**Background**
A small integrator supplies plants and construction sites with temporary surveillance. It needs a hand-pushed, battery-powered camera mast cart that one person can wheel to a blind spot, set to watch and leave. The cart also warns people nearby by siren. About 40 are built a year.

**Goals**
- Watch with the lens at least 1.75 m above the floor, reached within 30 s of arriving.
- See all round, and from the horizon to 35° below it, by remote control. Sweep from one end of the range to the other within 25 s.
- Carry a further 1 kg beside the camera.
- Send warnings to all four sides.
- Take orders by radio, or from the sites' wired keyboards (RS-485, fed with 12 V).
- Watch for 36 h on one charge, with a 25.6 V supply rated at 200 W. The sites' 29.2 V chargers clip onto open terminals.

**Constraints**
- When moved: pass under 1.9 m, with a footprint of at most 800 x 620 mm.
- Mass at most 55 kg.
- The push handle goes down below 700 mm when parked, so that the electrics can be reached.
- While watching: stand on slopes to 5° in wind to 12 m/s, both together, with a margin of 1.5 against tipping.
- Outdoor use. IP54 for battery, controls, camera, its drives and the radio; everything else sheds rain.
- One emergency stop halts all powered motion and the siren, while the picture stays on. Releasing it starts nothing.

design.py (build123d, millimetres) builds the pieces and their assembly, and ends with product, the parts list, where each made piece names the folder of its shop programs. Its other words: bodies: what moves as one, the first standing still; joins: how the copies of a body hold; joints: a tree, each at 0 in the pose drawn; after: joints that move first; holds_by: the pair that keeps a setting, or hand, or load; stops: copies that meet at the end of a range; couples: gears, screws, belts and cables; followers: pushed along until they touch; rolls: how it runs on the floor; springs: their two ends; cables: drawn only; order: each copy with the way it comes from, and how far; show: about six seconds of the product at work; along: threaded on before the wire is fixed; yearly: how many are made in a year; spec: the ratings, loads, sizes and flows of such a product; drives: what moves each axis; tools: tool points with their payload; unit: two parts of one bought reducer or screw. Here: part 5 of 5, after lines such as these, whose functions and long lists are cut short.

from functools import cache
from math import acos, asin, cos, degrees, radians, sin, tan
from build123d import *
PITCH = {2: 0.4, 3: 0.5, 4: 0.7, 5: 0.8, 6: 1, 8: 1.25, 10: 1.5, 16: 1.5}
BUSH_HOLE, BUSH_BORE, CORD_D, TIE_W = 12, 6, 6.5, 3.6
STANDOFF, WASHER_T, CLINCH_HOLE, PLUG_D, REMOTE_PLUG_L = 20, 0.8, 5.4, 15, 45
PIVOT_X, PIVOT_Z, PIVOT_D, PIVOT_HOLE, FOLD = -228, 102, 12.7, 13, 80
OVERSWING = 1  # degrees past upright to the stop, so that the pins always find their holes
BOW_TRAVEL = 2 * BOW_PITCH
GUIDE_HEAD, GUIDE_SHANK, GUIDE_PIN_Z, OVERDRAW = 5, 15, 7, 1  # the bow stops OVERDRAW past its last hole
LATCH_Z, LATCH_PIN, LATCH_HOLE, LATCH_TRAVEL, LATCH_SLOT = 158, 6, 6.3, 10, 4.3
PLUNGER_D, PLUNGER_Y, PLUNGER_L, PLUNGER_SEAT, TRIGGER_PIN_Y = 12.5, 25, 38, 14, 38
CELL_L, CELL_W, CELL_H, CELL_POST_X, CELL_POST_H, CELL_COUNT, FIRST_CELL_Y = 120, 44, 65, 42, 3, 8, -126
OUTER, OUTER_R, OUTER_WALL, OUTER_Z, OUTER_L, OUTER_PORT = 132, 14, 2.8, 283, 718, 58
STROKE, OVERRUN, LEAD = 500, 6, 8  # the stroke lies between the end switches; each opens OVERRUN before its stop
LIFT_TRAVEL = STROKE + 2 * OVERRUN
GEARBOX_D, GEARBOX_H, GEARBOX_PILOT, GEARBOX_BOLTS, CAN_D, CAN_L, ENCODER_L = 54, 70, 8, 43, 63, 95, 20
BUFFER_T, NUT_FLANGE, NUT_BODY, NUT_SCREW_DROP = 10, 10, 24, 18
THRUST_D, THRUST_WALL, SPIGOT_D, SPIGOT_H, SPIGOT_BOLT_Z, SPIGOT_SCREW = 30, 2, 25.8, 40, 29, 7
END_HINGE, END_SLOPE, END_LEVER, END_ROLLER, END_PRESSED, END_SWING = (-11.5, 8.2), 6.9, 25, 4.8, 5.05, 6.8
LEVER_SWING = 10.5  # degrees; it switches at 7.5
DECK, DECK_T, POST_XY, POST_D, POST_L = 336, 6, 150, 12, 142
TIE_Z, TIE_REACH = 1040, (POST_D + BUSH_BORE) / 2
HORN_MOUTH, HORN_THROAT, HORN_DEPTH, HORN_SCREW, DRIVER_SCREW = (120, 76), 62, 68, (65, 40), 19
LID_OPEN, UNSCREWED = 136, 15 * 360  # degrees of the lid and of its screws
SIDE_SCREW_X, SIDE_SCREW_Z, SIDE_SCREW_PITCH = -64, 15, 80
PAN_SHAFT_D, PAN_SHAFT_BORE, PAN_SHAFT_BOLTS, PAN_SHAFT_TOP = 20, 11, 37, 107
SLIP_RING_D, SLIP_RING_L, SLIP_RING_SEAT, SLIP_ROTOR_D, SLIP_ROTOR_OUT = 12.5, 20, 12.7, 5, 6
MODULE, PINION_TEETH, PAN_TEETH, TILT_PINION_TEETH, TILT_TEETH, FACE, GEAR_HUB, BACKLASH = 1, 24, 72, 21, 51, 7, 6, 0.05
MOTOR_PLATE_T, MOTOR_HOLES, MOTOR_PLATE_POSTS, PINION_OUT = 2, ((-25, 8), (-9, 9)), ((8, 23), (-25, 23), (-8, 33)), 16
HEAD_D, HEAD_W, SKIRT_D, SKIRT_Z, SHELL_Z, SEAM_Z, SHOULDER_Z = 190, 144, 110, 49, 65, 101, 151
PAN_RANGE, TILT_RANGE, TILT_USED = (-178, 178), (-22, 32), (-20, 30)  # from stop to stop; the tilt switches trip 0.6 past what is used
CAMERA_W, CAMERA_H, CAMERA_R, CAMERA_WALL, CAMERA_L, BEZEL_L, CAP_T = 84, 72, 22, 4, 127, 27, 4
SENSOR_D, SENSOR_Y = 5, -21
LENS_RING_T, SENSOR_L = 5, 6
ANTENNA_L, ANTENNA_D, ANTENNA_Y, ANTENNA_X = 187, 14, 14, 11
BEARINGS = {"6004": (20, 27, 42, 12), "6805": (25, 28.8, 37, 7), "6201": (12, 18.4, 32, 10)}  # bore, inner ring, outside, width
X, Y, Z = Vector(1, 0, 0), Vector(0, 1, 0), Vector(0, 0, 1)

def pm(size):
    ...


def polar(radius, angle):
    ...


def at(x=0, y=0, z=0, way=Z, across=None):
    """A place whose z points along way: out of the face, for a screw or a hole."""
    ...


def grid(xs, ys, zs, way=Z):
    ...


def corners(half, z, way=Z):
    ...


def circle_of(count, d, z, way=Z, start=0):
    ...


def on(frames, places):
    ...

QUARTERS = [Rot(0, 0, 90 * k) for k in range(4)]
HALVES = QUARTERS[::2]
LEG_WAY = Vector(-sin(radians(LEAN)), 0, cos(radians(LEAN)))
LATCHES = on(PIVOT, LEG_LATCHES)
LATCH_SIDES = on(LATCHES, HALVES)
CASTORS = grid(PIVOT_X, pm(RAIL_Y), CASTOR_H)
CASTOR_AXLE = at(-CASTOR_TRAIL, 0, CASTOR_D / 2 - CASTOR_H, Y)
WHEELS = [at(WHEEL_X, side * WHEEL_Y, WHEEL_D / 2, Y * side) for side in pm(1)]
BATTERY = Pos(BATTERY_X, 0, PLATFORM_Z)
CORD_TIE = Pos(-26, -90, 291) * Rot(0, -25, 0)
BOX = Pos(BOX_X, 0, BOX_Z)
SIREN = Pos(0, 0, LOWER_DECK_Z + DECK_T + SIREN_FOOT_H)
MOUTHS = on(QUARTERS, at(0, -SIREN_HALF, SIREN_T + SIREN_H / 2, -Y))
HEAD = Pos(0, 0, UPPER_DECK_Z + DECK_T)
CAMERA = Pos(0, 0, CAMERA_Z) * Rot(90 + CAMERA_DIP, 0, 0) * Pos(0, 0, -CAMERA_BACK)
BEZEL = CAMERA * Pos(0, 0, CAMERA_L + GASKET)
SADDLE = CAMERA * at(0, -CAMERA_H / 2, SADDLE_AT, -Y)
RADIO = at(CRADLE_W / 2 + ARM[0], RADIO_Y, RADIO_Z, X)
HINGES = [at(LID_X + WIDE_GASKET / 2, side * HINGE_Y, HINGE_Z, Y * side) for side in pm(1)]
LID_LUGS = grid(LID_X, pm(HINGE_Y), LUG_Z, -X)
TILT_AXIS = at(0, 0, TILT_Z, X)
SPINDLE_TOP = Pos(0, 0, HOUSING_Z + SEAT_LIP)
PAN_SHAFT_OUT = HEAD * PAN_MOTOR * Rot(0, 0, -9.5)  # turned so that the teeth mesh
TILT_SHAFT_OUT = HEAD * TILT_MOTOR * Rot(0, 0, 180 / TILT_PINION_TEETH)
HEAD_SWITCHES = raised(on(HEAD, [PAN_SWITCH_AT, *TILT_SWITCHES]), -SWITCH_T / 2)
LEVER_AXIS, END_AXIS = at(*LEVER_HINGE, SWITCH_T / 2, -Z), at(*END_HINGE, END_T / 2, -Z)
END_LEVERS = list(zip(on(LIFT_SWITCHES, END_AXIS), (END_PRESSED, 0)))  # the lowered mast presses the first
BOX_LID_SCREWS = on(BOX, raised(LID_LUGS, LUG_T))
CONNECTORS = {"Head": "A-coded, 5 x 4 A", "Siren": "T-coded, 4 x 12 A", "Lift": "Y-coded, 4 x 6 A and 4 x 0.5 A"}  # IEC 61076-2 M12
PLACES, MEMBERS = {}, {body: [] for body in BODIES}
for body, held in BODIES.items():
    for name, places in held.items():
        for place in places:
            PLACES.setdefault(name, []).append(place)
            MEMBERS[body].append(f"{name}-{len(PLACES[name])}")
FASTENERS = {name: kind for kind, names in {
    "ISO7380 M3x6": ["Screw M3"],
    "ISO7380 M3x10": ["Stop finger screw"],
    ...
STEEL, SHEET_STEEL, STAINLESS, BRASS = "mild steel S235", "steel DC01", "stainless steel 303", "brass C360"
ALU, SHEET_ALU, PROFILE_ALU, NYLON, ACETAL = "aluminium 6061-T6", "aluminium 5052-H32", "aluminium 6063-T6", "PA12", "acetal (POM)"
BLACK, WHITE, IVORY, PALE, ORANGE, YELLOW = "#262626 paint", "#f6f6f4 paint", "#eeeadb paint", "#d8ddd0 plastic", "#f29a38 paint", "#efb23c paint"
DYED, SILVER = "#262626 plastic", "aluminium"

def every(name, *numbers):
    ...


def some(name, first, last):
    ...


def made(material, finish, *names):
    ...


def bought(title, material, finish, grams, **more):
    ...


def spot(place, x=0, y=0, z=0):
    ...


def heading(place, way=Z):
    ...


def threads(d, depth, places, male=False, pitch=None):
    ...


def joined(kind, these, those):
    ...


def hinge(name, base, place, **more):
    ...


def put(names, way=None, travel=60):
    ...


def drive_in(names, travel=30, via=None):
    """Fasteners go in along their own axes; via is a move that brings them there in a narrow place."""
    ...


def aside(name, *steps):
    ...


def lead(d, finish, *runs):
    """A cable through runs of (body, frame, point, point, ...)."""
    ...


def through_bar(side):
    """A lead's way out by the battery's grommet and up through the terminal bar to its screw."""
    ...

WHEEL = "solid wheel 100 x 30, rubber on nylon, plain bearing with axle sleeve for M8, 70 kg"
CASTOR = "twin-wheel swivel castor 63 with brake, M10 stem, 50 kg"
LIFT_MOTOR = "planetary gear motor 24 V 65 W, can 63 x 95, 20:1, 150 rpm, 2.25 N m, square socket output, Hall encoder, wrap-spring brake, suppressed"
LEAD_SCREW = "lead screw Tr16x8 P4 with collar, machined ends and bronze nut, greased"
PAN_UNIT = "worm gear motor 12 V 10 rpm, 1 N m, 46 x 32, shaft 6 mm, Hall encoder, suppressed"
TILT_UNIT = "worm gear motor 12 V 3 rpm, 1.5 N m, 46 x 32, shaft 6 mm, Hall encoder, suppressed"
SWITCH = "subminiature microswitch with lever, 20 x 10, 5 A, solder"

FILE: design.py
END_SWITCH = "lever microswitch V3, roller lever 25 mm, 16 A 250 V"  # 10 A at 30 V DC
EMERGENCY_STOP = "emergency stop button 22 mm, 40 mm head, twist release, 2 NC"
SLIP_RING = "capsule slip ring 12.5 x 20, 12 circuits of 2 A, gold contacts, with leads"
ENCLOSURE = "stock hinged enclosure 280 x 176 x 176, UV-stabilised ABS, IP65"
PIECES = {
    **made(STEEL, BLACK, "Rail", "Rail nut bar", "Bearer", "Axle beam", "Fork leg", "Cheek", "Castor post", "Latch plate", "Handle stop"),
    **made("structural steel S355", YELLOW, "Handle leg"),
    **made(STEEL, YELLOW, "Handle bow", "Cross tube", "Crossbar"),
    **made(STEEL, "zinc steel", "Handle axle", "Thrust tube"),
    **made(SHEET_STEEL, BLACK, "Battery tray", "Battery lid"),
    **made(STAINLESS, "stainless steel", "Post", "Pan shaft", "Box hanger"),
    **made("alloy steel 42CrMo4", "steel", "Pinion", "Tilt pinion", "Tilt gear"),  # greased
    **made(BRASS, "brass", "Pan gear", "Latch plunger", "Stop disc", "Switch nut plate"),
    **made("copper", "copper", "Busbar"),
    **made(SHEET_ALU, BLACK, "Platform", "Lower bracket", "Upper bracket", "Hub cap"),
    **made(SHEET_ALU, ORANGE, "Base plate", "Lower deck", "Upper deck"),
    **made(SHEET_ALU, WHITE, "Siren floor", "Siren lid", "Siren housing"),
    **made(SHEET_ALU, IVORY, "Cradle"),
    **made(SHEET_ALU, SILVER, "Mounting plate", "Chassis", "Motor plate", "Pan cam"),
    **made(ALU, SILVER, "Foot flange", "Top plate", "Siren foot", "Foot spigot", "Bearing housing", "Drive strut", "Switch rail", "Pan hub", "Inner spacer", "Outer spacer", "Bearing post", "Tilt shaft", "Trunnion"),
    **made(ALU, BLACK, "Pedestal"),
    **made(PROFILE_ALU, SILVER, "Inner tube", "Outer tube"),
    **made(PROFILE_ALU, WHITE, "Camera body", "Radio arm"),
    **made(ACETAL, "white plastic", "Upper slider", "Lower slider", "Bow guide"),
    **made(NYLON, DYED, "Near corner block", "Far corner block", "Upper collar", "Lower collar", "Trigger", "Trip cam", "Switch shelf", "Lower shell", "Bezel", "Rear cap", "Hood", "Terminal shield"),
    **made(NYLON, WHITE, "Column collar", "Horn reflector", "Radio case", "Radio cover"),
    **made(NYLON, IVORY, "Upper shell"),
    **made(NYLON, "#d9c545 paint", "Terminal bar"),
    **made("ASA", "#f6f6f4 plastic", "Horn"),
    **made("PC", "white plastic", "Cell frame", "Cell divider", "Terminal cover"),
    **made("acrylic", "#ffffff plastic", "Rating plate"),
    **made("foam", "black foam", "Cell pad", "Cell cushion", "Battery gasket", "Shell gasket", "Camera gasket", "Lens ring"),
    **made("foam", "grey foam", "Radio gasket"),
    **made("rubber EPDM", "black rubber", "Buffer", "Battery liner"),
    **made("rubber TPU", "black rubber", "Terminal flap"),
    **made("felt", "grey felt", "Felt seal"),
    **made("FR4", "green", "Controller board", "Head board", "Lamp board"),
    **{name: {"bought": kind, **({} if kind.startswith(("INSERT", "ORING", "NYLON")) else {"finish": "stainless steel"})} for name, kind in FASTENERS.items()},
    **{f"{joint} bearing {ring} ring": {"bought": f"BEARING {size}"} for joint, size in (("Spindle", 6201), ("Pan", 6004), ("Tilt", 6805)) for ring in ("inner", "outer")},
    "Wheel centre": bought(WHEEL, "PA6", "#efb23c plastic", 110),
    "Wheel tyre": bought(WHEEL, "rubber", "#3c3c3c rubber", 70),
    "Wheel sleeve": bought(WHEEL, "steel", "zinc steel", 16),
    "Castor stem": bought(CASTOR, "steel", "zinc steel", 35, threads=threads(10, 12, at(0, 0, 12), True, 1.5)),
    "Castor fork": bought(CASTOR, "PA6", DYED, 75),
    "Castor wheels": bought(CASTOR, "PA6", "#efb23c plastic", 70),
    "Castor tyre": bought(CASTOR, "rubber", "#3c3c3c rubber", 17),
    "Fold pin": bought("hardened stainless dowel 6 m6 x 100, ISO 8734 C1", "hardened stainless steel 420", "stainless steel", 22),
    "Control box": bought(f"{ENCLOSURE}: base, with holes milled to order", "ABS", PALE, 570, threads=threads(5, 9, LID_LUGS)),
    "Box lid": bought(f"{ENCLOSURE}: lid", "ABS", PALE, 315),
    "Box gasket": bought("EPDM foam lid gasket, supplied with the enclosure", "foam", "black foam", 2),
    "Hanger seal": bought("EPDM sealing washer 5 x 16 x 1.5", "rubber EPDM", "black rubber", 0.3),
    "Hanger washer": bought("large washer ISO7093 M5, 15 x 1, stainless", "stainless steel 304", "stainless steel", 1.2),
    "Hinge pin": bought("stainless hinge pin 4 x 60, knurled for 10 at one end, supplied with the enclosure", "stainless steel 303", "stainless steel", 6),
    "Tilt gear pin": bought("slotted spring pin ISO 8752 3 x 36", "spring steel", "blackened steel", 1.2),
    "Bow guide pin": bought("slotted spring pin ISO 8752 3 x 22, stainless", "stainless spring steel 301", "stainless steel", 0.7),
    "Stop disc pin": bought("slotted spring pin ISO 8752 4 x 24", "spring steel", "blackened steel", 1.4),
    "Handle grip": bought("EPDM foam grip sleeve 22 x 29 x 315", "foam", "#333333 rubber", 15),
    "Cell": bought("LiFePO4 prismatic battery cell 3.2 V 30 Ah, M5 terminals", "aluminium", "#2459a8 plastic", 680, threads=threads(5, 8, grid(pm(CELL_POST_X), 0, CELL_H + CELL_POST_H))),
    "Cable lug": bought("crimp ring lug M5, 4 mm2", "copper", "tin", 3),
    "Battery manager": bought("BMS protection module 8S LiFePO4 30 A with balancer and thermistor", "FR4", "green", 70),
    "Fuse holder": bought("blade fuse holder with fuse 10 A 32 V", "PA6", DYED, 14),
    "Grommet": bought("EPDM sealing grommet for a 12 mm hole and two 4 mm leads", "rubber", "black rubber", 1),
    "Corner seal": bought("polyurethane seam sealant, bead 77 long", "polyurethane rubber", "black rubber", 1.2),
    "Cable bush": bought("EPDM sealing bush for a 12 mm hole and a 6 mm cable, 6 long", "rubber", "black rubber", 0.5),
    "Rail plug": bought("ribbed end plug for box tube 25 x 25 x 1.5", "LDPE", DYED, 2),
    "Leg plug": bought("ribbed rubber end plug for tube 28 x 1.5", "rubber", "black rubber", 2),
    "Arm plug": bought("ribbed end plug for box tube 50 x 30 x 4", "LDPE", "white plastic", 4),
    "Lift motor": bought(LIFT_MOTOR, "steel", "zinc steel", 1900, threads=threads(5, 12, circle_of(3, GEARBOX_BOLTS, 0, -Z))),
    "Lift motor output": bought(LIFT_MOTOR, "steel", "steel", 52),
    "Spindle": bought(LEAD_SCREW, "steel", "steel", 720, threads=threads(12, 7.5, at(0, 0, BEARINGS["6201"][3], -Z), True, 1)),
    "Spindle nut": bought(LEAD_SCREW, "bronze", "bronze", 170, threads=threads(4, 4.8, on(HALVES, at(0, SPIGOT_D / 2, -NUT_SCREW_DROP, Y)))),
    "Spindle lock nut": {"bought": "ISO4035 M12x1"},
    "End switch": bought(END_SWITCH, "PBT", DYED, 6.1),
    "End switch lever": bought(END_SWITCH, "stainless steel 304", "stainless steel", 0.84),
    "Limit switch": bought(SWITCH, "PBT", DYED, 1.3),
    "Switch lever": bought(SWITCH, "stainless steel 301", "stainless steel", 0.15),
    "Switch terminals": bought(SWITCH, "brass", "silver-plated", 0.28),
    "Horn driver": bought("siren horn driver 8 ohm 15 W, 70 mm", "steel", BLACK, 420, threads=threads(4, 8, corners(DRIVER_SCREW, 0))),
    "Remote plug": bought("M12 cable plug, A-coded, 4 socket contacts, moulded on the remote lead, IP67", "PVC", DYED, 12, threads=threads(12, 8, at(0, 0, REMOTE_PLUG_L), pitch=1)),
    "Remote plug cap": bought("M12 x 1 screw cap with seal and tether, IP67", "PA6", DYED, 2, threads=threads(12, 7, at(), True, 1)),
    "Splice sleeve": bought("adhesive-lined heat-shrink sleeve 24/6, 26 long", "LDPE", "white plastic", 1.4),
    "Box gland": {"bought": "GLAND M16", "finish": DYED},
    "Elbow gland": bought("swivel elbow cable gland M16 x 1.5 with seal, cable 5 to 10 mm, IP68", "PA6", DYED, 12, threads=threads(16, 8, at(), True)),
    **{f"{unit} socket": bought(f"M12 panel socket with leads, {kind}, M16 x 1.5, IP67", "brass", "nickel", 18, threads=threads(16, 8, at(), True) + threads(12, 8, at(0, 0, 14), pitch=1)) for unit, kind in CONNECTORS.items()},
    **{f"{unit} plug": bought(f"M12 plug moulded on its cable, {kind}, IP67", "TPU", DYED, 7, threads=threads(12, 9, at(0, 0, 15), True, 1)) for unit, kind in CONNECTORS.items()},
    "Cable tie": bought("cable tie 3.6 x 100, UV-stable", "PA6", DYED, 0.4),
    "Cord tie": bought("cable tie 3.6 x 100, white", "PA6", "white plastic", 0.3),
    "Slip ring": bought(SLIP_RING, "PC", DYED, 7),
    "Slip ring rotor": bought(SLIP_RING, "PC", DYED, 2),
    "Rotor coupling": bought("silicone tube 4.5 x 8, 4 long", "silicone", "white rubber", 0.15),  # drawn as stretched on
    "Trunnion V-ring": bought("V-ring seal VA-28, NBR, fitted width 6, silicone greased", "rubber NBR", "black rubber", 1.5),
    "Seal washer": bought("shim washer DIN 988 32 x 45 x 0.5, stainless", "stainless steel 304", "stainless steel", 3),
    "Box gland nut": bought("gland lock nut M16 x 1.5", "PA6", DYED, 1.3, threads=threads(16, 4, at(0, 0, 4), pitch=1.5)),
    "Small gland": bought("brass cable gland M10 x 1, cable 3 to 5.5 mm, IP68", "brass", "nickel", 10, threads=threads(10, 8, at(), True, 1)),
    "Small gland nut": bought("gland lock nut M10 x 1", "brass", "nickel", 1.4, threads=threads(10, 3, at(0, 0, 3), pitch=1)),
    "Stop button": bought(EMERGENCY_STOP, "PA6", DYED, 14, threads=threads(22, 12.5, at(0, 0, -0.5), True, 1.5)),
    "Stop button head": bought(EMERGENCY_STOP, "PA6", "#c0281e plastic", 14),
    "Stop button nut": bought(EMERGENCY_STOP, "PA6", "grey plastic", 4, threads=threads(22, 6, at(0, 0, -2), pitch=1.5)),
    "Stop button contacts": bought(EMERGENCY_STOP, "PA6", "grey plastic", 28),
    "Lift rocker switch": bought("sealed rocker switch (on)-off-(on), 21 x 15, cut-out 19.2 x 13, IP65", "PA6", DYED, 5),
    "Main switch": bought("sealed rocker switch on-off 16 A 30 V, 21 x 15, cut-out 19.2 x 13, IP65", "PA6", DYED, 5),
    "Reset button": bought("panel push button 16 mm, momentary, flush, 3 A", "stainless steel 304", "stainless steel", 16, threads=threads(16, 15, at(), True, 1)),
    "Reset button nut": bought("lock nut M16 x 1, supplied with the button", "brass", "nickel", 2.4, threads=threads(16, 3, at(0, 0, 3), pitch=1)),
    "Converter": bought("DC-DC converter 24 V to 12 V 120 W, potted", "aluminium", SILVER, 330, threads=threads(4, 8, corners(SIDE_SCREW_PITCH / 2, 0))),
    "Amplifier": bought("siren amplifier module with sound store, 12 V 60 W", "aluminium", BLACK, 150),
    "Standoff": bought("male-female hexagon standoff M3 x 20 + 6, 5.5 across flats, brass", "brass", "brass", 4.45, threads=threads(3, 5.25, at(0, 0, -0.75), True) + threads(3, 6, at(0, 0, STANDOFF))),
    "Shaft nut": bought("bearing lock nut KM4, M20 x 1", "steel", "steel", 19, threads=threads(20, 6, at(0, 0, 6), pitch=1)),
    "Pan motor": bought(PAN_UNIT, "zinc alloy", "nickel", 155, threads=threads(3, 5, grid(*MOTOR_HOLES, 0))),
    "Pan motor shaft": bought(PAN_UNIT, "steel", "steel", 8),
    "Tilt motor": bought(TILT_UNIT, "zinc alloy", "nickel", 155, threads=threads(3, 5, grid(*MOTOR_HOLES, 0))),
    "Tilt motor shaft": bought(TILT_UNIT, "steel", "steel", 8),
    "Camera module": bought("network camera module 12 V 3 W with M12 lens and RS-485 control port", "FR4", DYED, 30),
    "Camera window": bought("glass window 26 x 2", "glass", "clear", 2.7),
    "Lamp lens": bought("frosted LED collimator lens 14 mm, 60 degrees", "acrylic", "#e4e4e0 plastic", 1),
    "Light sensor": bought("ambient light phototransistor 5 mm, flat top, with leads", "epoxy", "#5a5048 plastic", 0.3),
    "Radio board": bought("Wi-Fi bridge radio module 12 V 6 W with two antenna leads", "FR4", "green", 55),
    "Radio vent": bought("press-in vent plug for a 6 mm hole, EPDM with ePTFE membrane", "rubber EPDM", "black rubber", 0.2),
    "Antenna": bought("outdoor rod antenna 5 dBi, SMA bulkhead with O-ring groove, IP67", "ABS", "white plastic", 22, threads=threads(6.35, 9, at(), True, 0.706)),
    "Antenna nut": bought("SMA nut 1/4-36", "brass", "brass", 0.4, threads=threads(6.35, 2, at(0, 0, 2), pitch=0.706)),
    **made("stainless steel 304", "stainless steel", "Latch spring", "Pan stop", "Pan stop finger"),
}
PIECES["Nose ring"]["finish"] = "#d8324a rubber"
PIECES["Pan shaft"]["threads"] = threads(PAN_SHAFT_D, 9, at(0, 0, PAN_SHAFT_TOP), True, 1)
for name in ("Trunnion screw", "Horn screw"):
    PIECES[name]["finish"] = "black zinc flake"
# Threads in metal that have no lock nut go in with medium thread lock, which also seals the camera's tapped holes;
# those that clamp plastic or carry current have a dry locking patch instead. The list of pieces doesn't say so

JOINS = [
    *[[cross, rail, "weld"] for cross in every("Bearer") + every("Axle beam") for rail in every("Rail")],  # MIG fillets
    *joined("weld", every("Fork leg"), every("Axle beam")),
    *joined("weld", every("Rail nut bar"), every("Rail")),
    *joined("weld", every("Castor post"), every("Rail")),
    *[join for other in ("Rail", "Castor post", "Handle stop") for join in joined("weld", every("Latch plate"), every(other))],
    *[join for other in ("Handle bow", "Bow guide") for join in joined("press", every("Bow guide pin"), every(other))],
    *joined("glue", every("Upper collar"), every("Handle leg")),  # epoxy
    *joined("glue", every("Lower collar"), every("Handle leg")),
    *joined("press", every("Bow pin") + every("Fold pin"), every("Latch plunger")),
    *joined("press", every("Trigger pin"), every("Latch plunger")),
    *joined("glue", every("Trigger pin"), every("Trigger")),
    *joined("glue", every("Handle grip"), every("Handle bow")),
    *joined("press", every("Battery stud") + every("Short battery stud") + every("Battery lid nut"), every("Battery tray")),  # clinched before coating
    *joined("snap", every("Grommet"), every("Battery tray")),
    *joined("glue", every("Battery tray") + every("Cell frame", 1) + every("Battery manager") + every("Fuse holder"), ["Battery liner-1"]),  # double-sided tape
    *joined("glue", every("Battery gasket") + every("Terminal cover") + every("Rating plate"), every("Battery lid")),
    *joined("glue", every("Cell cushion"), every("Cell divider")[1:]),  # self-adhesive
    *joined("glue", every("Cell divider", 1, CELL_COUNT + 1), ["Cell frame-2"]),
    *joined("glue", every("Cell pad"), every("Terminal cover")),
    *joined("glue", every("Corner seal"), every("Battery tray")),
    *joined("glue", every("Terminal shield"), every("Battery tray")),  # screwed on over silicone, which only seals
    *joined("glue", every("Terminal flap"), every("Terminal shield")),  # flexible polyurethane
    *joined("press", every("Insert M5"), every("Terminal bar")),  # all inserts are knurled and go in hot
    *joined("press", every("Upper slider"), every("Inner tube")),  # light fits; the other tube keeps the sliders in
    *joined("press", every("Lower slider"), every("Column collar")),
    *joined("glue", every("Buffer"), every("Spindle nut")),
    *joined("press", every("Stop disc pin") * 2, ["Stop disc-1", "Spindle-1"]),
    *joined("glue", every("Horn reflector"), every("Horn")),
    *joined("glue", every("Nose ring"), every("Horn reflector")),
    *joined("press", every("Cable bush"), ["Siren floor-1", "Upper deck-1"]),
    *joined("press", every("Rail plug") + every("Leg plug"), every("Rail") + every("Handle leg")),
    *joined("press", every("Arm plug"), every("Radio arm")),
    *joined("press", every("Hinge pin"), every("Control box")),
    *joined("snap", ["Lift rocker switch-1", "Main switch-1"], every("Control box")),
    *joined("glue", every("Box gasket"), every("Box lid")),
    *joined("glue", every("Felt seal"), every("Pedestal")),
    *joined("press", every("Cam pin"), every("Pan gear")),
    *joined("glue", every("Slip ring"), every("Pan shaft")),  # bedded in silicone
    *joined("press", every("Rotor coupling") * 2, ["Slip ring rotor-1", "Switch shelf-1"]),
    *joined("tie", every("Cable tie"), ["Post-2", "Switch shelf-1"]),
    *joined("press", every("Post dowel"), every("Bearing post")),
    *joined("press", every("Tilt stop pin"), ["Bearing post-2"]),
    *joined("press", every("Trunnion V-ring"), every("Trunnion")),  # stretched on
    *joined("glue", every("Seal washer"), every("Upper shell")),
    *joined("press", every("Trip pin") + every("Tilt gear pin"), every("Tilt shaft")),
    *joined("press", every("Tilt gear pin"), every("Tilt gear")),
    *joined("press", every("Tilt bearing outer ring"), every("Bearing post")),
    *joined("press", every("Insert M3"), every("Bezel")),
    *joined("glue", every("Camera window") + every("Lamp lens") + every("Light sensor"), every("Bezel")),  # silicone
    *joined("glue", every("Lens ring"), every("Camera window")),
    *joined("press", every("Radio vent"), every("Radio cover")),
    *joined("rests", every("Remote plug"), every("Base plate")),
]

LOOK, CAMERA_UP = Vector(heading(CAMERA)), Vector(heading(CAMERA, Y))


def latch_steps(k, pin):
    sides = ((2 * k - 1, 1, Y), (2 * k, 2, -Y))
    return put(f"Crossbar-{k}") + put(f"Latch spring-{k}", Y, 140) + [step for n, m, way in sides for step in (
        aside(f"plunger {n}", put(f"Latch plunger-{n}"), put(f"{pin}-{m}", way)) + put(f"@plunger {n}", way, 100) + put(f"Trigger-{n}", way, 130) + drive_in([f"Trigger pin-{n}"]))]


def past_latch(k, name, way, travel):
    """Goes on while the triggers of crossbar k are pinched."""
    pinched = {copy: [0, side * LATCH_TRAVEL, 0] for n, side in ((2 * k - 1, -1), (2 * k, 1)) for copy in MEMBERS[f"latch {n}"]}
    return [{**put(name, way, travel)[0], "aside": pinched}]


def switch_steps(k, way):
    return put([f"{part}-{k}" for part in ("Limit switch", "Switch lever", "Switch terminals")], way)


def motor_steps(axis, k, way):
    return aside(f"{axis} drive", put([f"{axis} motor-1", f"{axis} motor shaft-1"]), put(f"Motor plate-{k}", way), put(some("Screw M3", 15 + 4 * k, 18 + 4 * k), way),
                 put("Tilt pinion-1" if axis == "Tilt" else "Pinion-1", way), drive_in([f"Pinion set screw-{k}"]))


ORDER = sum([
    # trolley
    latch_steps(1, "Bow pin"), put("Upper collar-1", Y, 90), put("Upper collar-2", -Y, 90), drive_in(every("Collar screw", 1, 2)),
    aside("bow", put("Handle bow-1"), [{"put": ["Handle grip-1"], "along": "Handle bow-1"}]), past_latch(1, "@bow", LEG_WAY, 60),
    put(every("Bow guide"), -LEG_WAY), drive_in(every("Bow guide pin")),
    aside("legs", latch_steps(2, "Fold pin"),
          *[aside(f"leg {k}", put(f"Handle leg-{k}"), put(f"Lower collar-{k}", -Z, 100), put(f"Leg plug-{k}", -Z)) + put(f"@leg {k}", way, 90) for k, way in ((1, Y), (2, -Y))],
          drive_in(every("Collar screw", 3, 4))),
    past_latch(1, "@legs", -LEG_WAY, 60), put("Cross tube-1", -X),
    aside("frame", put("Axle beam-1"), put(every("Rail"), -Z), put(every("Bearer"), Z), put(every("Fork leg") + every("Castor post"), -Z), put(every("Rail nut bar"), -X),
          *[put(f"Latch plate-{k}", way) + put(f"Handle stop-{k}", way) for k, way in ((1, Y), (2, -Y))],
          drive_in(every("Rail plug")), put("Platform-1", Z), drive_in(every("Platform screw")),
          *[put([f"Wheel {part}-{k}" for part in ("sleeve", "centre", "tyre")], X, 100) for k in (1, 2)],
          drive_in(every("Wheel bolt"), 60), drive_in(every("Lock nut M8", 1, 2))),
    past_latch(2, "@frame", -Z, 100), put("Handle axle-1", Y, 360),
    put("Near corner block-1", -Y), put("Far corner block-1", Y), put("Cheek-1", -Y), put("Cheek-2", Y),
    drive_in(every("Cheek bolt") + every("Cheek screw") + every("Rail screw"), 50), drive_in(every("Lock nut M5", 1, 2), 15, -Z * 120),
    *[put([f"Castor stem-{k}", f"Castor fork-{k}", f"Castor wheels-{k}", *every("Castor tyre", 2 * k - 1, 2 * k)], -Z) for k in (1, 2)],
    put("Base plate-1", Z), drive_in(every("Plate bolt")), drive_in(every("Lock nut M8", 3, 4)),
    # column; its two tubes are gauged first, and its sliders faced to suit them
    aside("column", put("Inner tube-1"), drive_in(every("Upper slider")),
          put("Outer tube-1", Z, 730),
          aside("collar", put("Column collar-1"), drive_in(every("Lower slider"))), put("@collar", -Z, 160), drive_in(some("Outer tube screw", 1, 4)),
          aside("lift drive", put("Spindle-1"), put(["Spindle bearing inner ring-1", "Spindle bearing outer ring-1"], Z), put("Spindle lock nut-1", Z),
                put("Bearing housing-1", -Z, 600), put(["Lift motor-1", "Lift motor output-1"], Z), drive_in(every("Housing screw"), 35),
                put(every("Drive strut"), Z), drive_in(some("Strut screw", 1, 3)),
                put("Buffer-1", -Z, 580), put("Spindle nut-1", -Z, 570), put("Stop disc-1", -Z), drive_in(every("Stop disc pin")),
                put("Thrust tube-1", -Z, 560), put("Trip cam-1", -Z, 600), drive_in(every("Spindle nut screw")),
                put("Foot spigot-1", -Z), drive_in(every("Thrust tube bolt"), 45), drive_in(every("Lock nut M6")),
                aside("end switches", put("Switch rail-1"), *[put([f"End switch-{k}", f"End switch lever-{k}"], X) for k in (1, 2)], drive_in(every("Switch screw")), drive_in(every("Lock nut M3"))),
                put("@end switches", -Z, 100), drive_in(every("Switch rail screw")),
                put("Top plate-1", Z), drive_in(some("Strut screw", 4, 6))),
          # the drive is run through its stroke on the bench, and its switches are set against the cam, before it goes in
          put("@lift drive", Z, 840), drive_in(some("Outer tube screw", 5, 8)),
          put("Foot flange-1", -Z), drive_in(some("Foot screw", 1, 4) + every("Spigot screw"))),
    put("@column", Z), drive_in(some("Foot screw", 5, 8)),
    # battery
    aside("battery", put("Battery tray-1"), put(every("Battery stud") + every("Short battery stud"), Z), drive_in(every("Battery lid nut")),
          [{"put": every("Corner seal"), "in_place": "poured"}], put("Battery liner-1", Z, 90), put("Grommet-1", -Y),
          put("Terminal shield-1", -Y), put("Terminal bar-1", -Y), drive_in(every("Terminal bar screw")), drive_in(every("Insert M5")),
          # the stack is squeezed to its length in a clamp while the frames go on
          aside("cell stack", put("Cell divider-1"), *[put(f"Cell-{k}", Y) + put(f"Cell cushion-{k}", Y) + put(f"Cell divider-{k + 1}", Y) for k in range(1, CELL_COUNT + 1)],
                put("Cell frame-1", -Z), put("Cell frame-2", Z)),
          put("@cell stack", Z, 90), put(["Battery manager-1", "Fuse holder-1"], Z, 90),
          put(every("Busbar") + every("Cable lug"), Z), drive_in(every("Cell screw") + every("Terminal screw")), put("Terminal flap-1", Z),
          aside("battery lid", put("Battery lid-1"), put("Battery gasket-1", -Z), put("Terminal cover-1", -Z), put("Cell pad-1", -Z), put(every("Rating plate"), Z)),
          put("@battery lid", Z), drive_in(every("Battery lid screw"))),
    put("@battery", Z), drive_in(some("Lock nut M5", 3, 6)),
    # lower deck and control box
    put("Lower deck-1", Z), drive_in(every("Deck screw") + ["Elbow gland-1"]), put(every("Post"), Z), drive_in(some("Post screw", 1, 4)),
    aside("control box", put("Control box-1"), put(every("Hanger seal"), Z), put(every("Box hanger"), Z), drive_in(every("Hanger washer"), 5, -X * 130), drive_in(every("Box roof screw")),
          aside("gear tray", put("Mounting plate-1"), drive_in(some("Standoff", 1, 4) + ["Amplifier-1"]), put("Controller board-1", -X), drive_in(some("Screw M3", 1, 8))),
          put("@gear tray", -X, 140), drive_in(every("Mounting plate screw"), 140), put("Converter-1", -X, 130),
          drive_in(some("Sealing washer", 1, 4)), drive_in(every("Converter screw")),
          drive_in(every("Box gland") + [f"{unit} socket-1" for unit in CONNECTORS]), drive_in(every("Box gland nut", 1, 2), 10), drive_in(some("Box gland nut", 3, 5), 6, -X * 120),
          drive_in(["Lift rocker switch-1", "Main switch-1"]), drive_in(["Stop button-1", "Stop button head-1"]), put("Stop button nut-1", -Y, 20), put("Stop button contacts-1", -Y, 20),
          drive_in(every("Reset button"), 40), drive_in(every("Reset button nut"), 32, -X * 120),
          aside("box lid", put("Box lid-1"), put("Box gasket-1", X)), put("@box lid", -X), drive_in(every("Hinge pin"), 65), drive_in(every("Box lid screw"))),
    put("@control box", -Z, 30), drive_in(every("Hanger screw")),
    # siren
    put(every("Siren foot"), Z), aside("siren case", put("Siren floor-1"), put(every("Siren housing"), Z), drive_in(some("Siren screw", 1, 8) + ["Cable bush-1"])),
    put("@siren case", Z, 130), drive_in(every("Siren foot screw"), 130),
    *[aside(f"horn {k}", put(f"Horn driver-{k}"), drive_in([f"Horn-{k}"]), drive_in(some("Driver screw", 4 * k - 3, 4 * k) + [f"Horn reflector-{k}"], 85),
            drive_in([f"Nose ring-{k}"])) + put(f"@horn {k}", heading(mouth), 115)
      for k, mouth in enumerate(MOUTHS, 1)],
    drive_in(every("Horn screw")), put("Siren lid-1", Z), drive_in(some("Siren screw", 9, 16)),
    # pan-tilt head; each motor plate is slid in its screw holes to set the mesh before it is tightened
    aside("head", put("Pan hub-1"), put(["Pan bearing inner ring-1", "Pan bearing outer ring-1"], Z), put(["Inner spacer-1", "Outer spacer-1"], Z),
          put(["Pan bearing inner ring-2", "Pan bearing outer ring-2"], Z), put("Chassis-1", Z), drive_in(every("Hub screw")),
          put("Pan stop-1", Z), drive_in(every("Pan stop screw")), put("Pan shaft-1", -Z, 90),
          aside("pan gear", put("Pan gear-1"), put("Cam pin-1", Z), put("Pan stop finger-1", -Z), drive_in(every("Stop finger screw"))), put("@pan gear", Z),
          drive_in(every("Pan gear screw")), put("Pan cam-1", Z), put("Shaft nut-1", Z), drive_in(some("Standoff", 5, 11)),
          # the head cable, already threaded through deck, pedestal and lower shell, comes up the shaft and is spliced to the slip ring
          put(["Slip ring-1", "Slip ring rotor-1"], Z),
          motor_steps("Pan", 1, -Z), put("@Pan drive", Z), put("Head board-1", Z), drive_in(some("Screw M3", 9, 15)),
          aside("tilt unit", put("Tilt shaft-1"), put("Tilt gear-1", -X), drive_in(every("Tilt gear pin") + every("Trip pin"), 40),
                aside("left post", put("Bearing post-1"), put(every("Post dowel", 1, 2), -Z), put(["Tilt bearing inner ring-1", "Tilt bearing outer ring-1"], -X), drive_in(some("Standoff", 12, 14))),
                put("@left post", -X, 40), motor_steps("Tilt", 2, -X), put("@Tilt drive", X, 30), drive_in(some("Screw M3", 16, 18)),
                aside("pan switch", put("Switch shelf-1"), put("Rotor coupling-1", -Z), switch_steps(1, -Z), put("Switch nut plate-1", Z), drive_in(every("Pan switch screw"))),
                put("@pan switch", -Z), drive_in(every("Shelf screw")),
                aside("right post", put("Bearing post-2"), put(every("Post dowel", 3, 4), -Z), put(["Tilt bearing inner ring-2", "Tilt bearing outer ring-2"], X), drive_in(every("Tilt stop pin")),
                      switch_steps(2, -X), switch_steps(3, -X), put(every("Switch nut plate", 2, 3), -X), drive_in(every("Tilt switch screw"))),
                put("@right post", X)),
          put("@tilt unit", Z), drive_in(every("Bearing post screw")),
          # the tilt switches are slid until they trip 0.6 degrees past the used range; the rotor's leads are tied and plugged in before the shells close
          [{"put": ["Cable tie-2"], "in_place": "tied"}],
          put("Lower shell-1", -Z, 110), put("Shell gasket-1", Z, 110),
          aside("upper shell", put("Upper shell-1"), drive_in(every("Seal washer") + ["Small gland-1"]), drive_in(["Small gland nut-1"], 10)), put("@upper shell", Z, 140),
          drive_in(some("Sealing washer", 5, 8)), drive_in(every("Shell screw")),
          *[aside(f"trunnion {k}", put(f"Trunnion-{k}"), put(f"Trunnion V-ring-{k}", way)) + put(f"@trunnion {k}", way) for k, way in ((1, -X), (2, X))],
          aside("cradle", put("Cradle-1"), put("Lower bracket-1", Z), drive_in(every("Cradle bolt"), 60), drive_in(every("Lock nut M5", 7, 8))),
          put("@cradle", Z, 70), drive_in(every("Hub cap")), drive_in(every("Trunnion screw")),
          aside("pedestal", put("Pedestal-1"), put("Felt seal-1", Z), drive_in(every("Vent screw"))), put("@pedestal", -Z, 70), drive_in(every("Pan shaft screw")),
          put("Upper deck-1", -Z), drive_in(every("Pedestal bolt") + ["Cable bush-2"]), *[drive_in([f"Dome nut-{k}"], 10, Vector(heading(quarter, X)) * 120) for k, quarter in enumerate(QUARTERS, 1)]),
    put("@head", Z), drive_in(some("Post screw", 5, 8)),
    # camera
    aside("camera", put("Bezel-1"), drive_in(every("Insert M3")), put(["Camera window-1", *every("Lamp lens")], LOOK), put(["Lens ring-1", "Light sensor-1"], -LOOK),
          put("Lamp board-1", -LOOK), drive_in(some("Standoff", 15, 16)), put("Camera module-1", -LOOK), drive_in(some("Screw M3", 27, 28)),
          put("Camera gasket-2", -LOOK), put("Camera body-1", -LOOK), drive_in(every("Bezel screw")), put("Camera gasket-1", -LOOK),
          aside("rear cap", put("Rear cap-1"), drive_in(every("Small gland", 2, 3)), drive_in(every("Small gland nut", 2, 3))), put("@rear cap", -LOOK), drive_in(every("Rear cap screw")),
          put("Hood-1", CAMERA_UP), drive_in(every("Hood screw")), put("Upper bracket-1", -CAMERA_UP), drive_in(every("Camera screw"), 50)),
    put("@camera", Z), drive_in(every("Bracket bolt")), drive_in(some("Lock nut M5", 9, 12), 14),
    # radio
    aside("radio", put("Radio arm-1"), drive_in(every("Arm plug")), put("Radio case-1", X), drive_in(every("Sealing washer", 9, 10)), drive_in(some("Radio arm screw", 3, 6)),
          put("Radio board-1", X), drive_in(every("Radio board screw")), put("Radio gasket-1", X),
          aside("radio cover", put("Radio cover-1"), drive_in(every("Radio vent"), 10), put(every("Antenna O-ring"), Z), drive_in(every("Antenna") + ["Small gland-4"]),
                drive_in(every("Antenna washer"), 10), drive_in(every("Antenna nut") + ["Small gland nut-4"], 10)),
          put("@radio cover", X), drive_in(every("Radio cover screw"), 40)),
    put("@radio", X), drive_in(every("Radio arm screw", 1, 2)),
    drive_in([f"{unit} plug-1" for unit in CONNECTORS]), put("Remote plug-1", Z), drive_in(every("Remote plug cap")), put("Splice sleeve-1", -Y),
    [{"put": ["Cable tie-1", "Cord tie-1"], "in_place": "tied"}],
], [])

# Supply rails
#   25.6 V, 10 A: eight cells, management module and fuse, terminal bar, both red leads, coiled cord (PUR, 2 x 1.5 mm2), main switch, controller J1 and converter.
#       A 29.2 V charger is clipped to the terminal bar.
#   25.6 V, 3.4 A: controller fuse (5 A), first stop contact (J3), relay K1, current-limited bridge, J2, lift cable (4 x 0.75 + 4 x 0.25 mm2), both end switches in series,
#       lift motor (2.7 A rated); the cable's thin cores bring its encoder to J5.
#   25.6 V, 35 mA: second stop contact and reset button (J11), coils of K1 and K2, which hold themselves in.
#   12 V, 10 A, always on: converter, controller J4; by a 2 A PTC fuse, J7 and the head cable to camera, lamps, radio and head logic (1 A);
#       by a 0.5 A PTC fuse and J9 to the remote lead.
#   12 V, switched by K2: J10 to the amplifier (5 A, four horn drivers); by a 1.5 A PTC fuse, J7 and the head cable to the pan and tilt bridges (0.7 A).
#   In the head: head cable (5 x 0.5 mm2), slip ring (four rings for ground, two for each other core), head board J1; pan motor and encoder (J2),
#       tilt motor and encoder (J3), each rated 0.3 A and limited to 0.33 A; switches (J4); camera, lamps and radio (J5).
#   5 V, 0.1 A: a regulator on the controller and on the head board, for logic, RS-485 and encoders.
#   The lift rocker goes to controller J6, the amplifier's trigger to J8.
# Stop: the button drops both relays, which cuts lift, pan, tilt and siren; camera and radio stay on. Both processors sense it and forget their orders.
#   Releasing the button starts nothing: it takes the reset button, as after switching on, and then a new order.
# Orders: radio, Ethernet, camera, its RS-485 port (Pelco D), head board J5 for pan and tilt, and on by J1 to controller J7 for lift and siren.
#   The controller biases the bus. The remote lead puts a PTZ keyboard on the same bus, and feeds it; its end is capped when none is plugged in.
RUBBER, RED, WORLD = "black rubber", "#c9414f rubber", Pos()
COILED_CORD = [(-84 + polar(10, 90 * k)[0], -40 - k / 4 + polar(10, 90 * k)[1], 710 - 2.3 * k) for k in range(104)]
AT_TIE = tuple(a + b for a, b in zip((-POST_XY, POST_XY), polar(TIE_REACH, 45)))
HANK = [(polar(134 - 4 * (k // 8 % 8), -45 * k)[0], polar(104 - 6 * (k // 8 % 8), -45 * k)[1] - 4 * (k // 8 % 8), 0.2 * k) for k in range(86)]
LAST_TURN = [(polar(126, angle)[0], polar(98, angle)[1], 22) for angle in range(135, 361, 45)]
HANK_AT = Pos(-196, 5, 237) * Rot(0, 0, -42) * Rot(0, 28, 0)
CABLES = [
    # battery
    lead(4, RED, ("cart", BATTERY, (-42, -141, 72.9), (-42, -160, 69), (-42, -178, 50), (-42, -181, 22))),

    lead(4, RUBBER, ("cart", BATTERY, (-42, 225, 72.9), (-33, 240, 71), (43, 240, 71), (57, 222, 71), (57, 180, 71), (57, -120, 71), (57, -145, 71), (48, -172, 50), (40, -180, 14))),
    lead(3, "white rubber", ("cart", BATTERY, (-50, 150, 71), (-56, 135, 71), (-57, 110, 71), (-57, -120, 71), (-57, -152, 71), (-48, -168, 45), (-20, -168, 26), (-4, -176, 14))),  # balance leads
    lead(4, RED, ("cart", BATTERY, (-42, -209, 22), (-36, -222, 28), (-12, -230, 35), *through_bar(-1))),
    lead(4, RUBBER, ("cart", BATTERY, (30, -210, 14), (26, -216, 28), (10, -230, 35), *through_bar(1))),
    lead(9, RED, ("cart", WORLD, (172, -272.5, 226), (156, -283, 221), (112, -268, 204), (64, -236, 194), (50, -190, 194), (55, -135, 195), (53, -100, 198))),
    lead(9, RED, ("cart", WORLD, (222, -272.5, 226), (209, -283, 214), (188, -289, 176), (143, -298, 169), (95, -280, 173), (63, -246, 180), (50, -202, 183), (48, -153, 187), (50, -100, 196))),
    lead(5, "light grey plastic", ("cart", WORLD, (172, -272.5, 226), (152, -270, 233), (124, -238, 245), (100, -200, 228), (56, -160, 219), (52, -100, 200))),  # doubles the plus lead
    # coiled supply cord, up to the main switch
    lead(CORD_D, RUBBER, ("cart", WORLD, (52, -108, 197), (52, -94, 197), (15, -82, 226), spot(CORD_TIE, y=CORD_D / 2), (-62, -86, 320), (-104, -86, 308), (-90, -86, 262), (-46, -88, 234),
                          (-18, -94, 262), spot(CORD_TIE, y=-CORD_D / 2), (-34, -93, 320)),
         ("mast", WORLD, (-43, -86, 399), (-60, -86, 455), *COILED_CORD[::-1], (-92, -48, 735), (-122, -55, 765)),
         ("mast", BOX, (-62, -55, -118), (-62, -55, -76), (-72, -30, -54), (-92, 80, -50), (-94, 123, -50))),
    # remote control lead and its hank
    lead(7, RUBBER, ("mast", BOX, (-42, -26, 36), (-70, -18, 26), (-108, 10, -30), (-105, 20, -76), (-105, 20, -114)),
         ("mast", WORLD, (-188, 10, 779), (-208, -28, 786), (-206, -74, 791), (-180, -92, 800), (-135, -35, 796), (-102, 28, 760), (-92, 44, 700), (-80, 36, 483)),
         ("cart", WORLD, (-80, 8, 300), (-92, -18, 215)), ("cart", HANK_AT, *HANK),
         ("cart", WORLD, (-135, 112, 245), (-106, 124, 256), (-87, 118, 280), (-45, 112, 274), (-16, 110, 300), (-39, 110, 350), (-84, 110, 375), (-111, 110, 352), (-135, 100, 290)),
         ("cart", HANK_AT, *LAST_TURN),
         ("cart", WORLD, (-76, 0, 204), (-75, 68, 228), (-69, 100, 269), (-50, 124, 294), (-18, 140, 296), (0, 146, 250), (8, 142, 195), (30, 140, 176), (45, 140, 175.5))),
    # in the control box
    lead(4, RED, ("mast", BOX, (-91, 123, -50), (-86, 95, -42), (-70, -40, -36), (-47, -86, -30))),
    lead(4, RUBBER, ("mast", BOX, (-94, 101, 21), (-94, 96, 8), (-90, 70, 2), (-72, -50, 0), (-47, -86, -6))),
    lead(3, RUBBER, ("mast", BOX, (-94, 123, -15), (-90, 90, -15), (-62, 24, -10), (-42, 12, -6))),
    lead(4, RED, ("mast", BOX, (-91, 123, -50), (-96, 92, -34), (-96, -70, -16), (-92, -110, -12))),
    lead(3, RUBBER, ("mast", BOX, (-52, 132, -17), (-54, 112, -18), (-58, 60, -24), (-56, 24, -27), (-42, 12, -27))),  # lift socket: encoder
    lead(5, RUBBER, ("mast", BOX, (-52, 132, -12), (-53, 112, -12), (-58, 80, -10), (-64, -50, 10), (-47, -86, 22))),  # lift socket: motor and end switches
    lead(5, RUBBER, ("mast", BOX, (-52, 132, 22), (-51, 104, 22), (-43, 80, 22))),  # siren socket
    lead(4, RUBBER, ("mast", BOX, (-52, 132, 58), (-53, 105, 58), (-58, 40, 52), (-42, 12, 32))),  # head socket
    lead(4, RED, ("mast", BOX, (-80, -110, 50), (-78, -84, 50), (-62, -68, 43), (-47, -66, 41))),  # converter to J4
    lead(4, RED, ("mast", BOX, (-46, -37.5, 24.5), (-62, -32, 28), (-68, 0, 36), (-60, 36, 38), (-42, 45, 36))),  # J10 to amplifier
    lead(3, RUBBER, ("mast", BOX, (-89, 101, 59), (-89, 94, 73), (-86, 60, 72), (-78, -20, 10), (-60, -40, -9), (-42, -41, -10.5))),  # second stop contact to J11
    lead(3, RUBBER, ("mast", BOX, (-48, 108, -50), (-52, 88, -50), (-62, 20, -42), (-60, -36, -18), (-42, -41, -12.5))),  # reset button to J11
    lead(3, RUBBER, ("mast", BOX, (-42, 12, 10), (-56, 20, 10), (-56, 36, 10), (-42, 44, 10))),
    # box to lift motor and end switches; the cable rises into its gland
    lead(8, RUBBER, ("mast", BOX, (-52, 146, -14), (-52, 180, -14), (-52, 192, -14), (-50, 208, -10), (-40, 226, 24), (-30, 208, 90)),
         ("mast", WORLD, (-72, 176, 1026), (-38, 120, 1022), (-43, 56, 1029), (-44, 34, 1030.5), (-44, 14, 1030.5))),
    lead(3, RUBBER, ("mast", WORLD, (-44, 0, 1024), (-44, 0, 1006), (-40, 0, 991), (-27, 0, 986))),
    lead(3, RUBBER, ("mast", WORLD, (-44, 2, 1024), (-44, 2, 1000), (-33, 21, 950), (-32, 22, 830), (-32, 22, 790), (-31, 22, 752), (-30, 16, 737))),
    lead(3, RUBBER, ("mast", WORLD, (-43, 2, 1024), (-43, 2, 1000), (-30, 24, 950), (-28, 23, 830), (-28, 23, 795), (-25, 23, 770), (-25, 23, 730), (-25, 23, 308), (-26, 23, 274), (-30, 16, 259))),
    # box to siren
    lead(6, RUBBER, ("mast", BOX, (-52, 146, 22), (-52, 180, 22), (-52, 192, 22), (-53, 203, 27), (-60, 212, 56), (-48, 198, 100)),
         ("mast", WORLD, (-104, 160, 1027), (-88, 84, 1026), (-24, 22, 1026), (-4, 4, 1030), (0, 0, 1041), (0, 0, 1066))),
    *[lead(3, RED, ("mast", SIREN * quarter, (0, 0, 23), (0, -8, 38), (0, -30, 47), (0, -53, 47))) for quarter in QUARTERS],
    # box to the slip ring, and from its rotor to the head board
    lead(6, RUBBER, ("mast", BOX, (-52, 146, 58), (-52, 180, 58), (-52, 192, 58), (-58, 202, 66), (-70, 192, 92)),
         ("mast", WORLD, (-142, 173, 1019), (*AT_TIE, TIE_Z - 4), (*AT_TIE, TIE_Z + 6), (-128, 146, 1090), (-114, 132, 1134), (-96, 108, 1146), (-26, 28, 1141), (-4, 4, 1145), (0, 0, 1158), (0, 0, 1180)),
         ("mast", HEAD, (0, 0, 50), (0, 0, PAN_SHAFT_TOP - SLIP_RING_L))),
    lead(6, RUBBER, ("pan", HEAD, (0, 0, PAN_SHAFT_TOP + SLIP_ROTOR_OUT), (0, 0, 117), (0, 0, 121), (8, -2, 133), (22, -10, 136), (26, -28, 126), (8, -33, 112), (0, -31, 100))),
    # in the head
    lead(3, RUBBER, ("pan", HEAD, (-22, -31, 100), (-20, -22, 120), (-19, 10, 123), (-36, 22, 126), (-44, 32, 116), (-39, 38, 109))),
    lead(3, RUBBER, ("pan", HEAD, (22, -31, 100), (20, -20, 120), (10, 40, 128), (0, 58, 134), (-9, 58, 141), (-11, 50, 143))),
    lead(2, RUBBER, ("pan", HEAD, (34, -48, 100), (38, -42, 122), (42, -39, 140), (42.8, -34, 145))),
    lead(2, RUBBER, ("pan", HEAD, (34, -50, 100), (32, -34, 124), (36, 30, 127), (42, 39, 138), (42.8, 34, 145))),
    lead(2, RUBBER, ("pan", HEAD, (34, -52, 100), (20, -48, 112), (-34, -40, 106), (-43, -20, 97), (-43, -2, 97), (-38, 4, 97))),
    # head to camera, lamps and radio
    lead(5, RUBBER, ("pan", HEAD, (-34, -50, 100), (-36, -42, 108), (-21, -24, 114), (-20, 0, 116), (-27, 14, 116), (-42, 15, 116), (-62, 15, 116), (-90, 15, 116), (-102, 36, 124), (-62, 100, 138), (15, 110, 150)),
         ("tilt", HEAD, (52, 72, 200), (48, 62, 240)), ("tilt", HEAD * CAMERA, (18, -48, -46), (-5, -16, -43), (-14, -8, -24), (-14, -8, 6), (-14, -8, 110))),
    lead(2, RED, ("tilt", HEAD * BEZEL, (20, 12, -8), (22, 10, 2), (22, 8, 12))),
    lead(1.5, RUBBER, ("tilt", HEAD * BEZEL, (0, SENSOR_Y, BEZEL_L - SENSOR_L), (3, -23, 18), (10, -28, 16), (15, -29, 11), (16, -24, 1), (14, -15, -8))),
    lead(5, RUBBER, ("tilt", HEAD * CAMERA, (14, -8, 110), (14, -8, 6), (14, -8, -26), (26, -34, -50)), ("tilt", HEAD, (75, 66, 225), (112, 62, 165)),
         ("tilt", HEAD * RADIO, (58, -78, 20), (28, -78, 20), (8, -78, 19), (0, -68, 18))),
    *[lead(1.5, RUBBER, ("tilt", HEAD * RADIO, (x, 56, 12.6), (x, 66, 18), (x, 82, 20), (x, 93.5, 20))) for x in pm(ANTENNA_Y)],
]

product = {
    "name": "Mobile surveillance camera mast cart",
    "yearly": 40,
    "pieces": PIECES,
    "bodies": MEMBERS,
    "joins": JOINS,
    "joints": [
        {"name": "lift", "type": "slide", "on": "cart", "moves": "mast", "at": [0, 0, OUTER_Z], "axis": [0, 0, 1], "range": [0, LIFT_TRAVEL]},
        hinge("spindle", "mast", SPINDLE_TOP),
        hinge("pan", "mast", HEAD * Pos(0, 0, SHELL_Z), range=PAN_RANGE),
        hinge("pan pinion", "pan", PAN_SHAFT_OUT),
        hinge("tilt", "pan", HEAD * TILT_AXIS, range=TILT_RANGE),
        hinge("tilt pinion", "pan", TILT_SHAFT_OUT),
        *[hinge(f"{side} wheel", "cart", at(*p.position, Y)) for side, p in zip(("near", "far"), WHEELS)],
        *[hinge(f"{side} castor", "cart", p) for side, p in zip(("near", "far"), CASTORS)],
        *[hinge(f"{side} castor wheels", f"{side} castor", p * CASTOR_AXLE) for side, p in zip(("near", "far"), CASTORS)],
        hinge("handle", "cart", at(PIVOT_X, 0, PIVOT_Z, Y), range=[-FOLD, OVERSWING], after={"latch 3": LATCH_TRAVEL, "latch 4": LATCH_TRAVEL}, holds_by=["Fold pin-1", "Latch plate-2"]),
        *[{"name": f"latch {k}", "type": "slide", "on": "handle", "moves": f"latch {k}", "at": spot(p, y=TRIGGER_PIN_Y), "axis": heading(p, -Y), "range": [0, LATCH_TRAVEL]} for k, p in enumerate(LATCH_SIDES, 1)],
        {"name": "bow", "type": "slide", "on": "handle", "moves": "bow", "at": spot(LATCHES[0]), "axis": list(LEG_WAY), "range": [-BOW_TRAVEL, OVERDRAW],
         "after": {"latch 1": LATCH_TRAVEL, "latch 2": LATCH_TRAVEL}, "holds_by": ["Bow pin-1", "Handle bow-1"]},
        *[hinge(f"lid screw {k}", "mast", p, type="screw", pitch=PITCH[5], range=[0, UNSCREWED], comes_out=True) for k, p in enumerate(BOX_LID_SCREWS, 1)],
        hinge("box lid", "mast", BOX * HINGES[1], range=[0, LID_OPEN], after={"lid screw 1": UNSCREWED, "lid screw 2": UNSCREWED}, holds_by="hand"),
        *[hinge(f"end switch lever {k}", "mast", axis, range=[-pressed, END_SWING - pressed]) for k, (axis, pressed) in enumerate(END_LEVERS, 1)],
        *[hinge(f"switch lever {k}", "pan", p * LEVER_AXIS, range=[0, LEVER_SWING]) for k, p in enumerate(HEAD_SWITCHES, 1)],
    ],
    "stops": [
        {"joint": "lift", "at": 0, "between": ["Bearing housing-1", "Buffer-1"]},
        {"joint": "lift", "at": LIFT_TRAVEL, "between": ["Stop disc-1", "Spindle nut-1"]},
        *[{"joint": "handle", "at": angle, "between": ["Handle leg-1", "Handle stop-2"]} for angle in (-FOLD, OVERSWING)],
        {"joint": "box lid", "at": LID_OPEN, "between": ["Box lid-1", "Control box-1"]},
        {"joint": "bow", "at": -BOW_TRAVEL, "between": ["Handle grip-1", "Upper collar-1"]},
        {"joint": "bow", "at": OVERDRAW, "between": ["Bow guide-2", "Upper collar-1"]},
        *[{"joint": "pan", "at": angle, "between": ["Pan stop-1", "Pan stop finger-1"]} for angle in PAN_RANGE],
        *[{"joint": "tilt", "at": angle, "between": ["Trip pin-1", f"Tilt stop pin-{k}"]} for k, angle in enumerate(TILT_RANGE, 1)],
    ],
    "couples": [
        {"follows": "spindle", "drive": "lift", "ratio": 360 / LEAD, "between": ["Spindle-1", "Spindle nut-1"], "unit": True},
        {"follows": "pan pinion", "drive": "pan", "ratio": -PAN_TEETH / PINION_TEETH, "between": ["Pinion-1", "Pan gear-1"]},
        {"follows": "tilt pinion", "drive": "tilt", "ratio": TILT_TEETH / TILT_PINION_TEETH, "between": ["Tilt pinion-1", "Tilt gear-1"]},
    ],
    "drives": [
        {"joint": "lift", "by": ["Lift motor-1", "Lift motor output-1"], "rated": 1000, "peak": 1400, "speed": 20, "brake": True},
        {"joint": "pan", "by": ["Pan motor-1", "Pan motor shaft-1"], "rated": 2.5, "peak": 2.8, "speed": 16, "brake": True},
        {"joint": "tilt", "by": ["Tilt motor-1", "Tilt motor shaft-1"], "rated": 3.0, "peak": 3.3, "speed": 6, "brake": True},
    ],
    "tools": [{"on": "Camera body-1", "at": spot(HEAD * SADDLE), "payload_kg": 1}],  # besides the camera's own mass
    "springs": [{"copy": f"Latch spring-{k}", "from": [f"latch {2 * k}", spot(p, y=-PLUNGER_Y)], "to": [f"latch {2 * k - 1}", spot(p, y=PLUNGER_Y)]} for k, p in enumerate(LATCHES, 1)],
    "followers": [{"joint": f"{lever.lower()} {k}", "between": [f"{lever}-{k}", cam], "toward": -1}
                  for lever, cams in (("End switch lever", ["Trip cam-1"] * 2), ("Switch lever", ["Pan cam-1", "Trip pin-1", "Trip pin-1"])) for k, cam in enumerate(cams, 1)],
    "rolls": {"along": [1, 0, 0], "wheels": [["near wheel", "Wheel tyre-1"], ["far wheel", "Wheel tyre-2"],
                                            ["near castor wheels", *every("Castor tyre", 1, 2)], ["far castor wheels", *every("Castor tyre", 3, 4)]]},
    "cables": CABLES,
    "order": ORDER,
    "show": [
        {"move": {"roll": 300}, "seconds": 1},
        {"move": {"lift": OVERRUN + STROKE}, "seconds": 1.5},
        {"move": {"pan": -110, "tilt": TILT_USED[1]}, "seconds": 1},
        {"move": {"pan": 110, "tilt": TILT_USED[0]}, "seconds": 1.5},
        {"move": {"pan": 0, "tilt": 0, "lift": 0}, "seconds": 1.5},
    ],
    # Use: brakes on, slopes to 5 degrees; the mast is lowered to move the cart and in wind above 12 m/s (raised, it tips at 11 degrees)
    # Raised in that wind, its margin against tipping is 1.9 on the level but only 1.1 on the full slope: the two limits don't hold together
    # IP54 is meant for battery, box, head, camera and radio; column and siren only shed rain
    "spec": {"grams": 49500, "volts": 25.6, "watts": 200, "ip": 54},
}
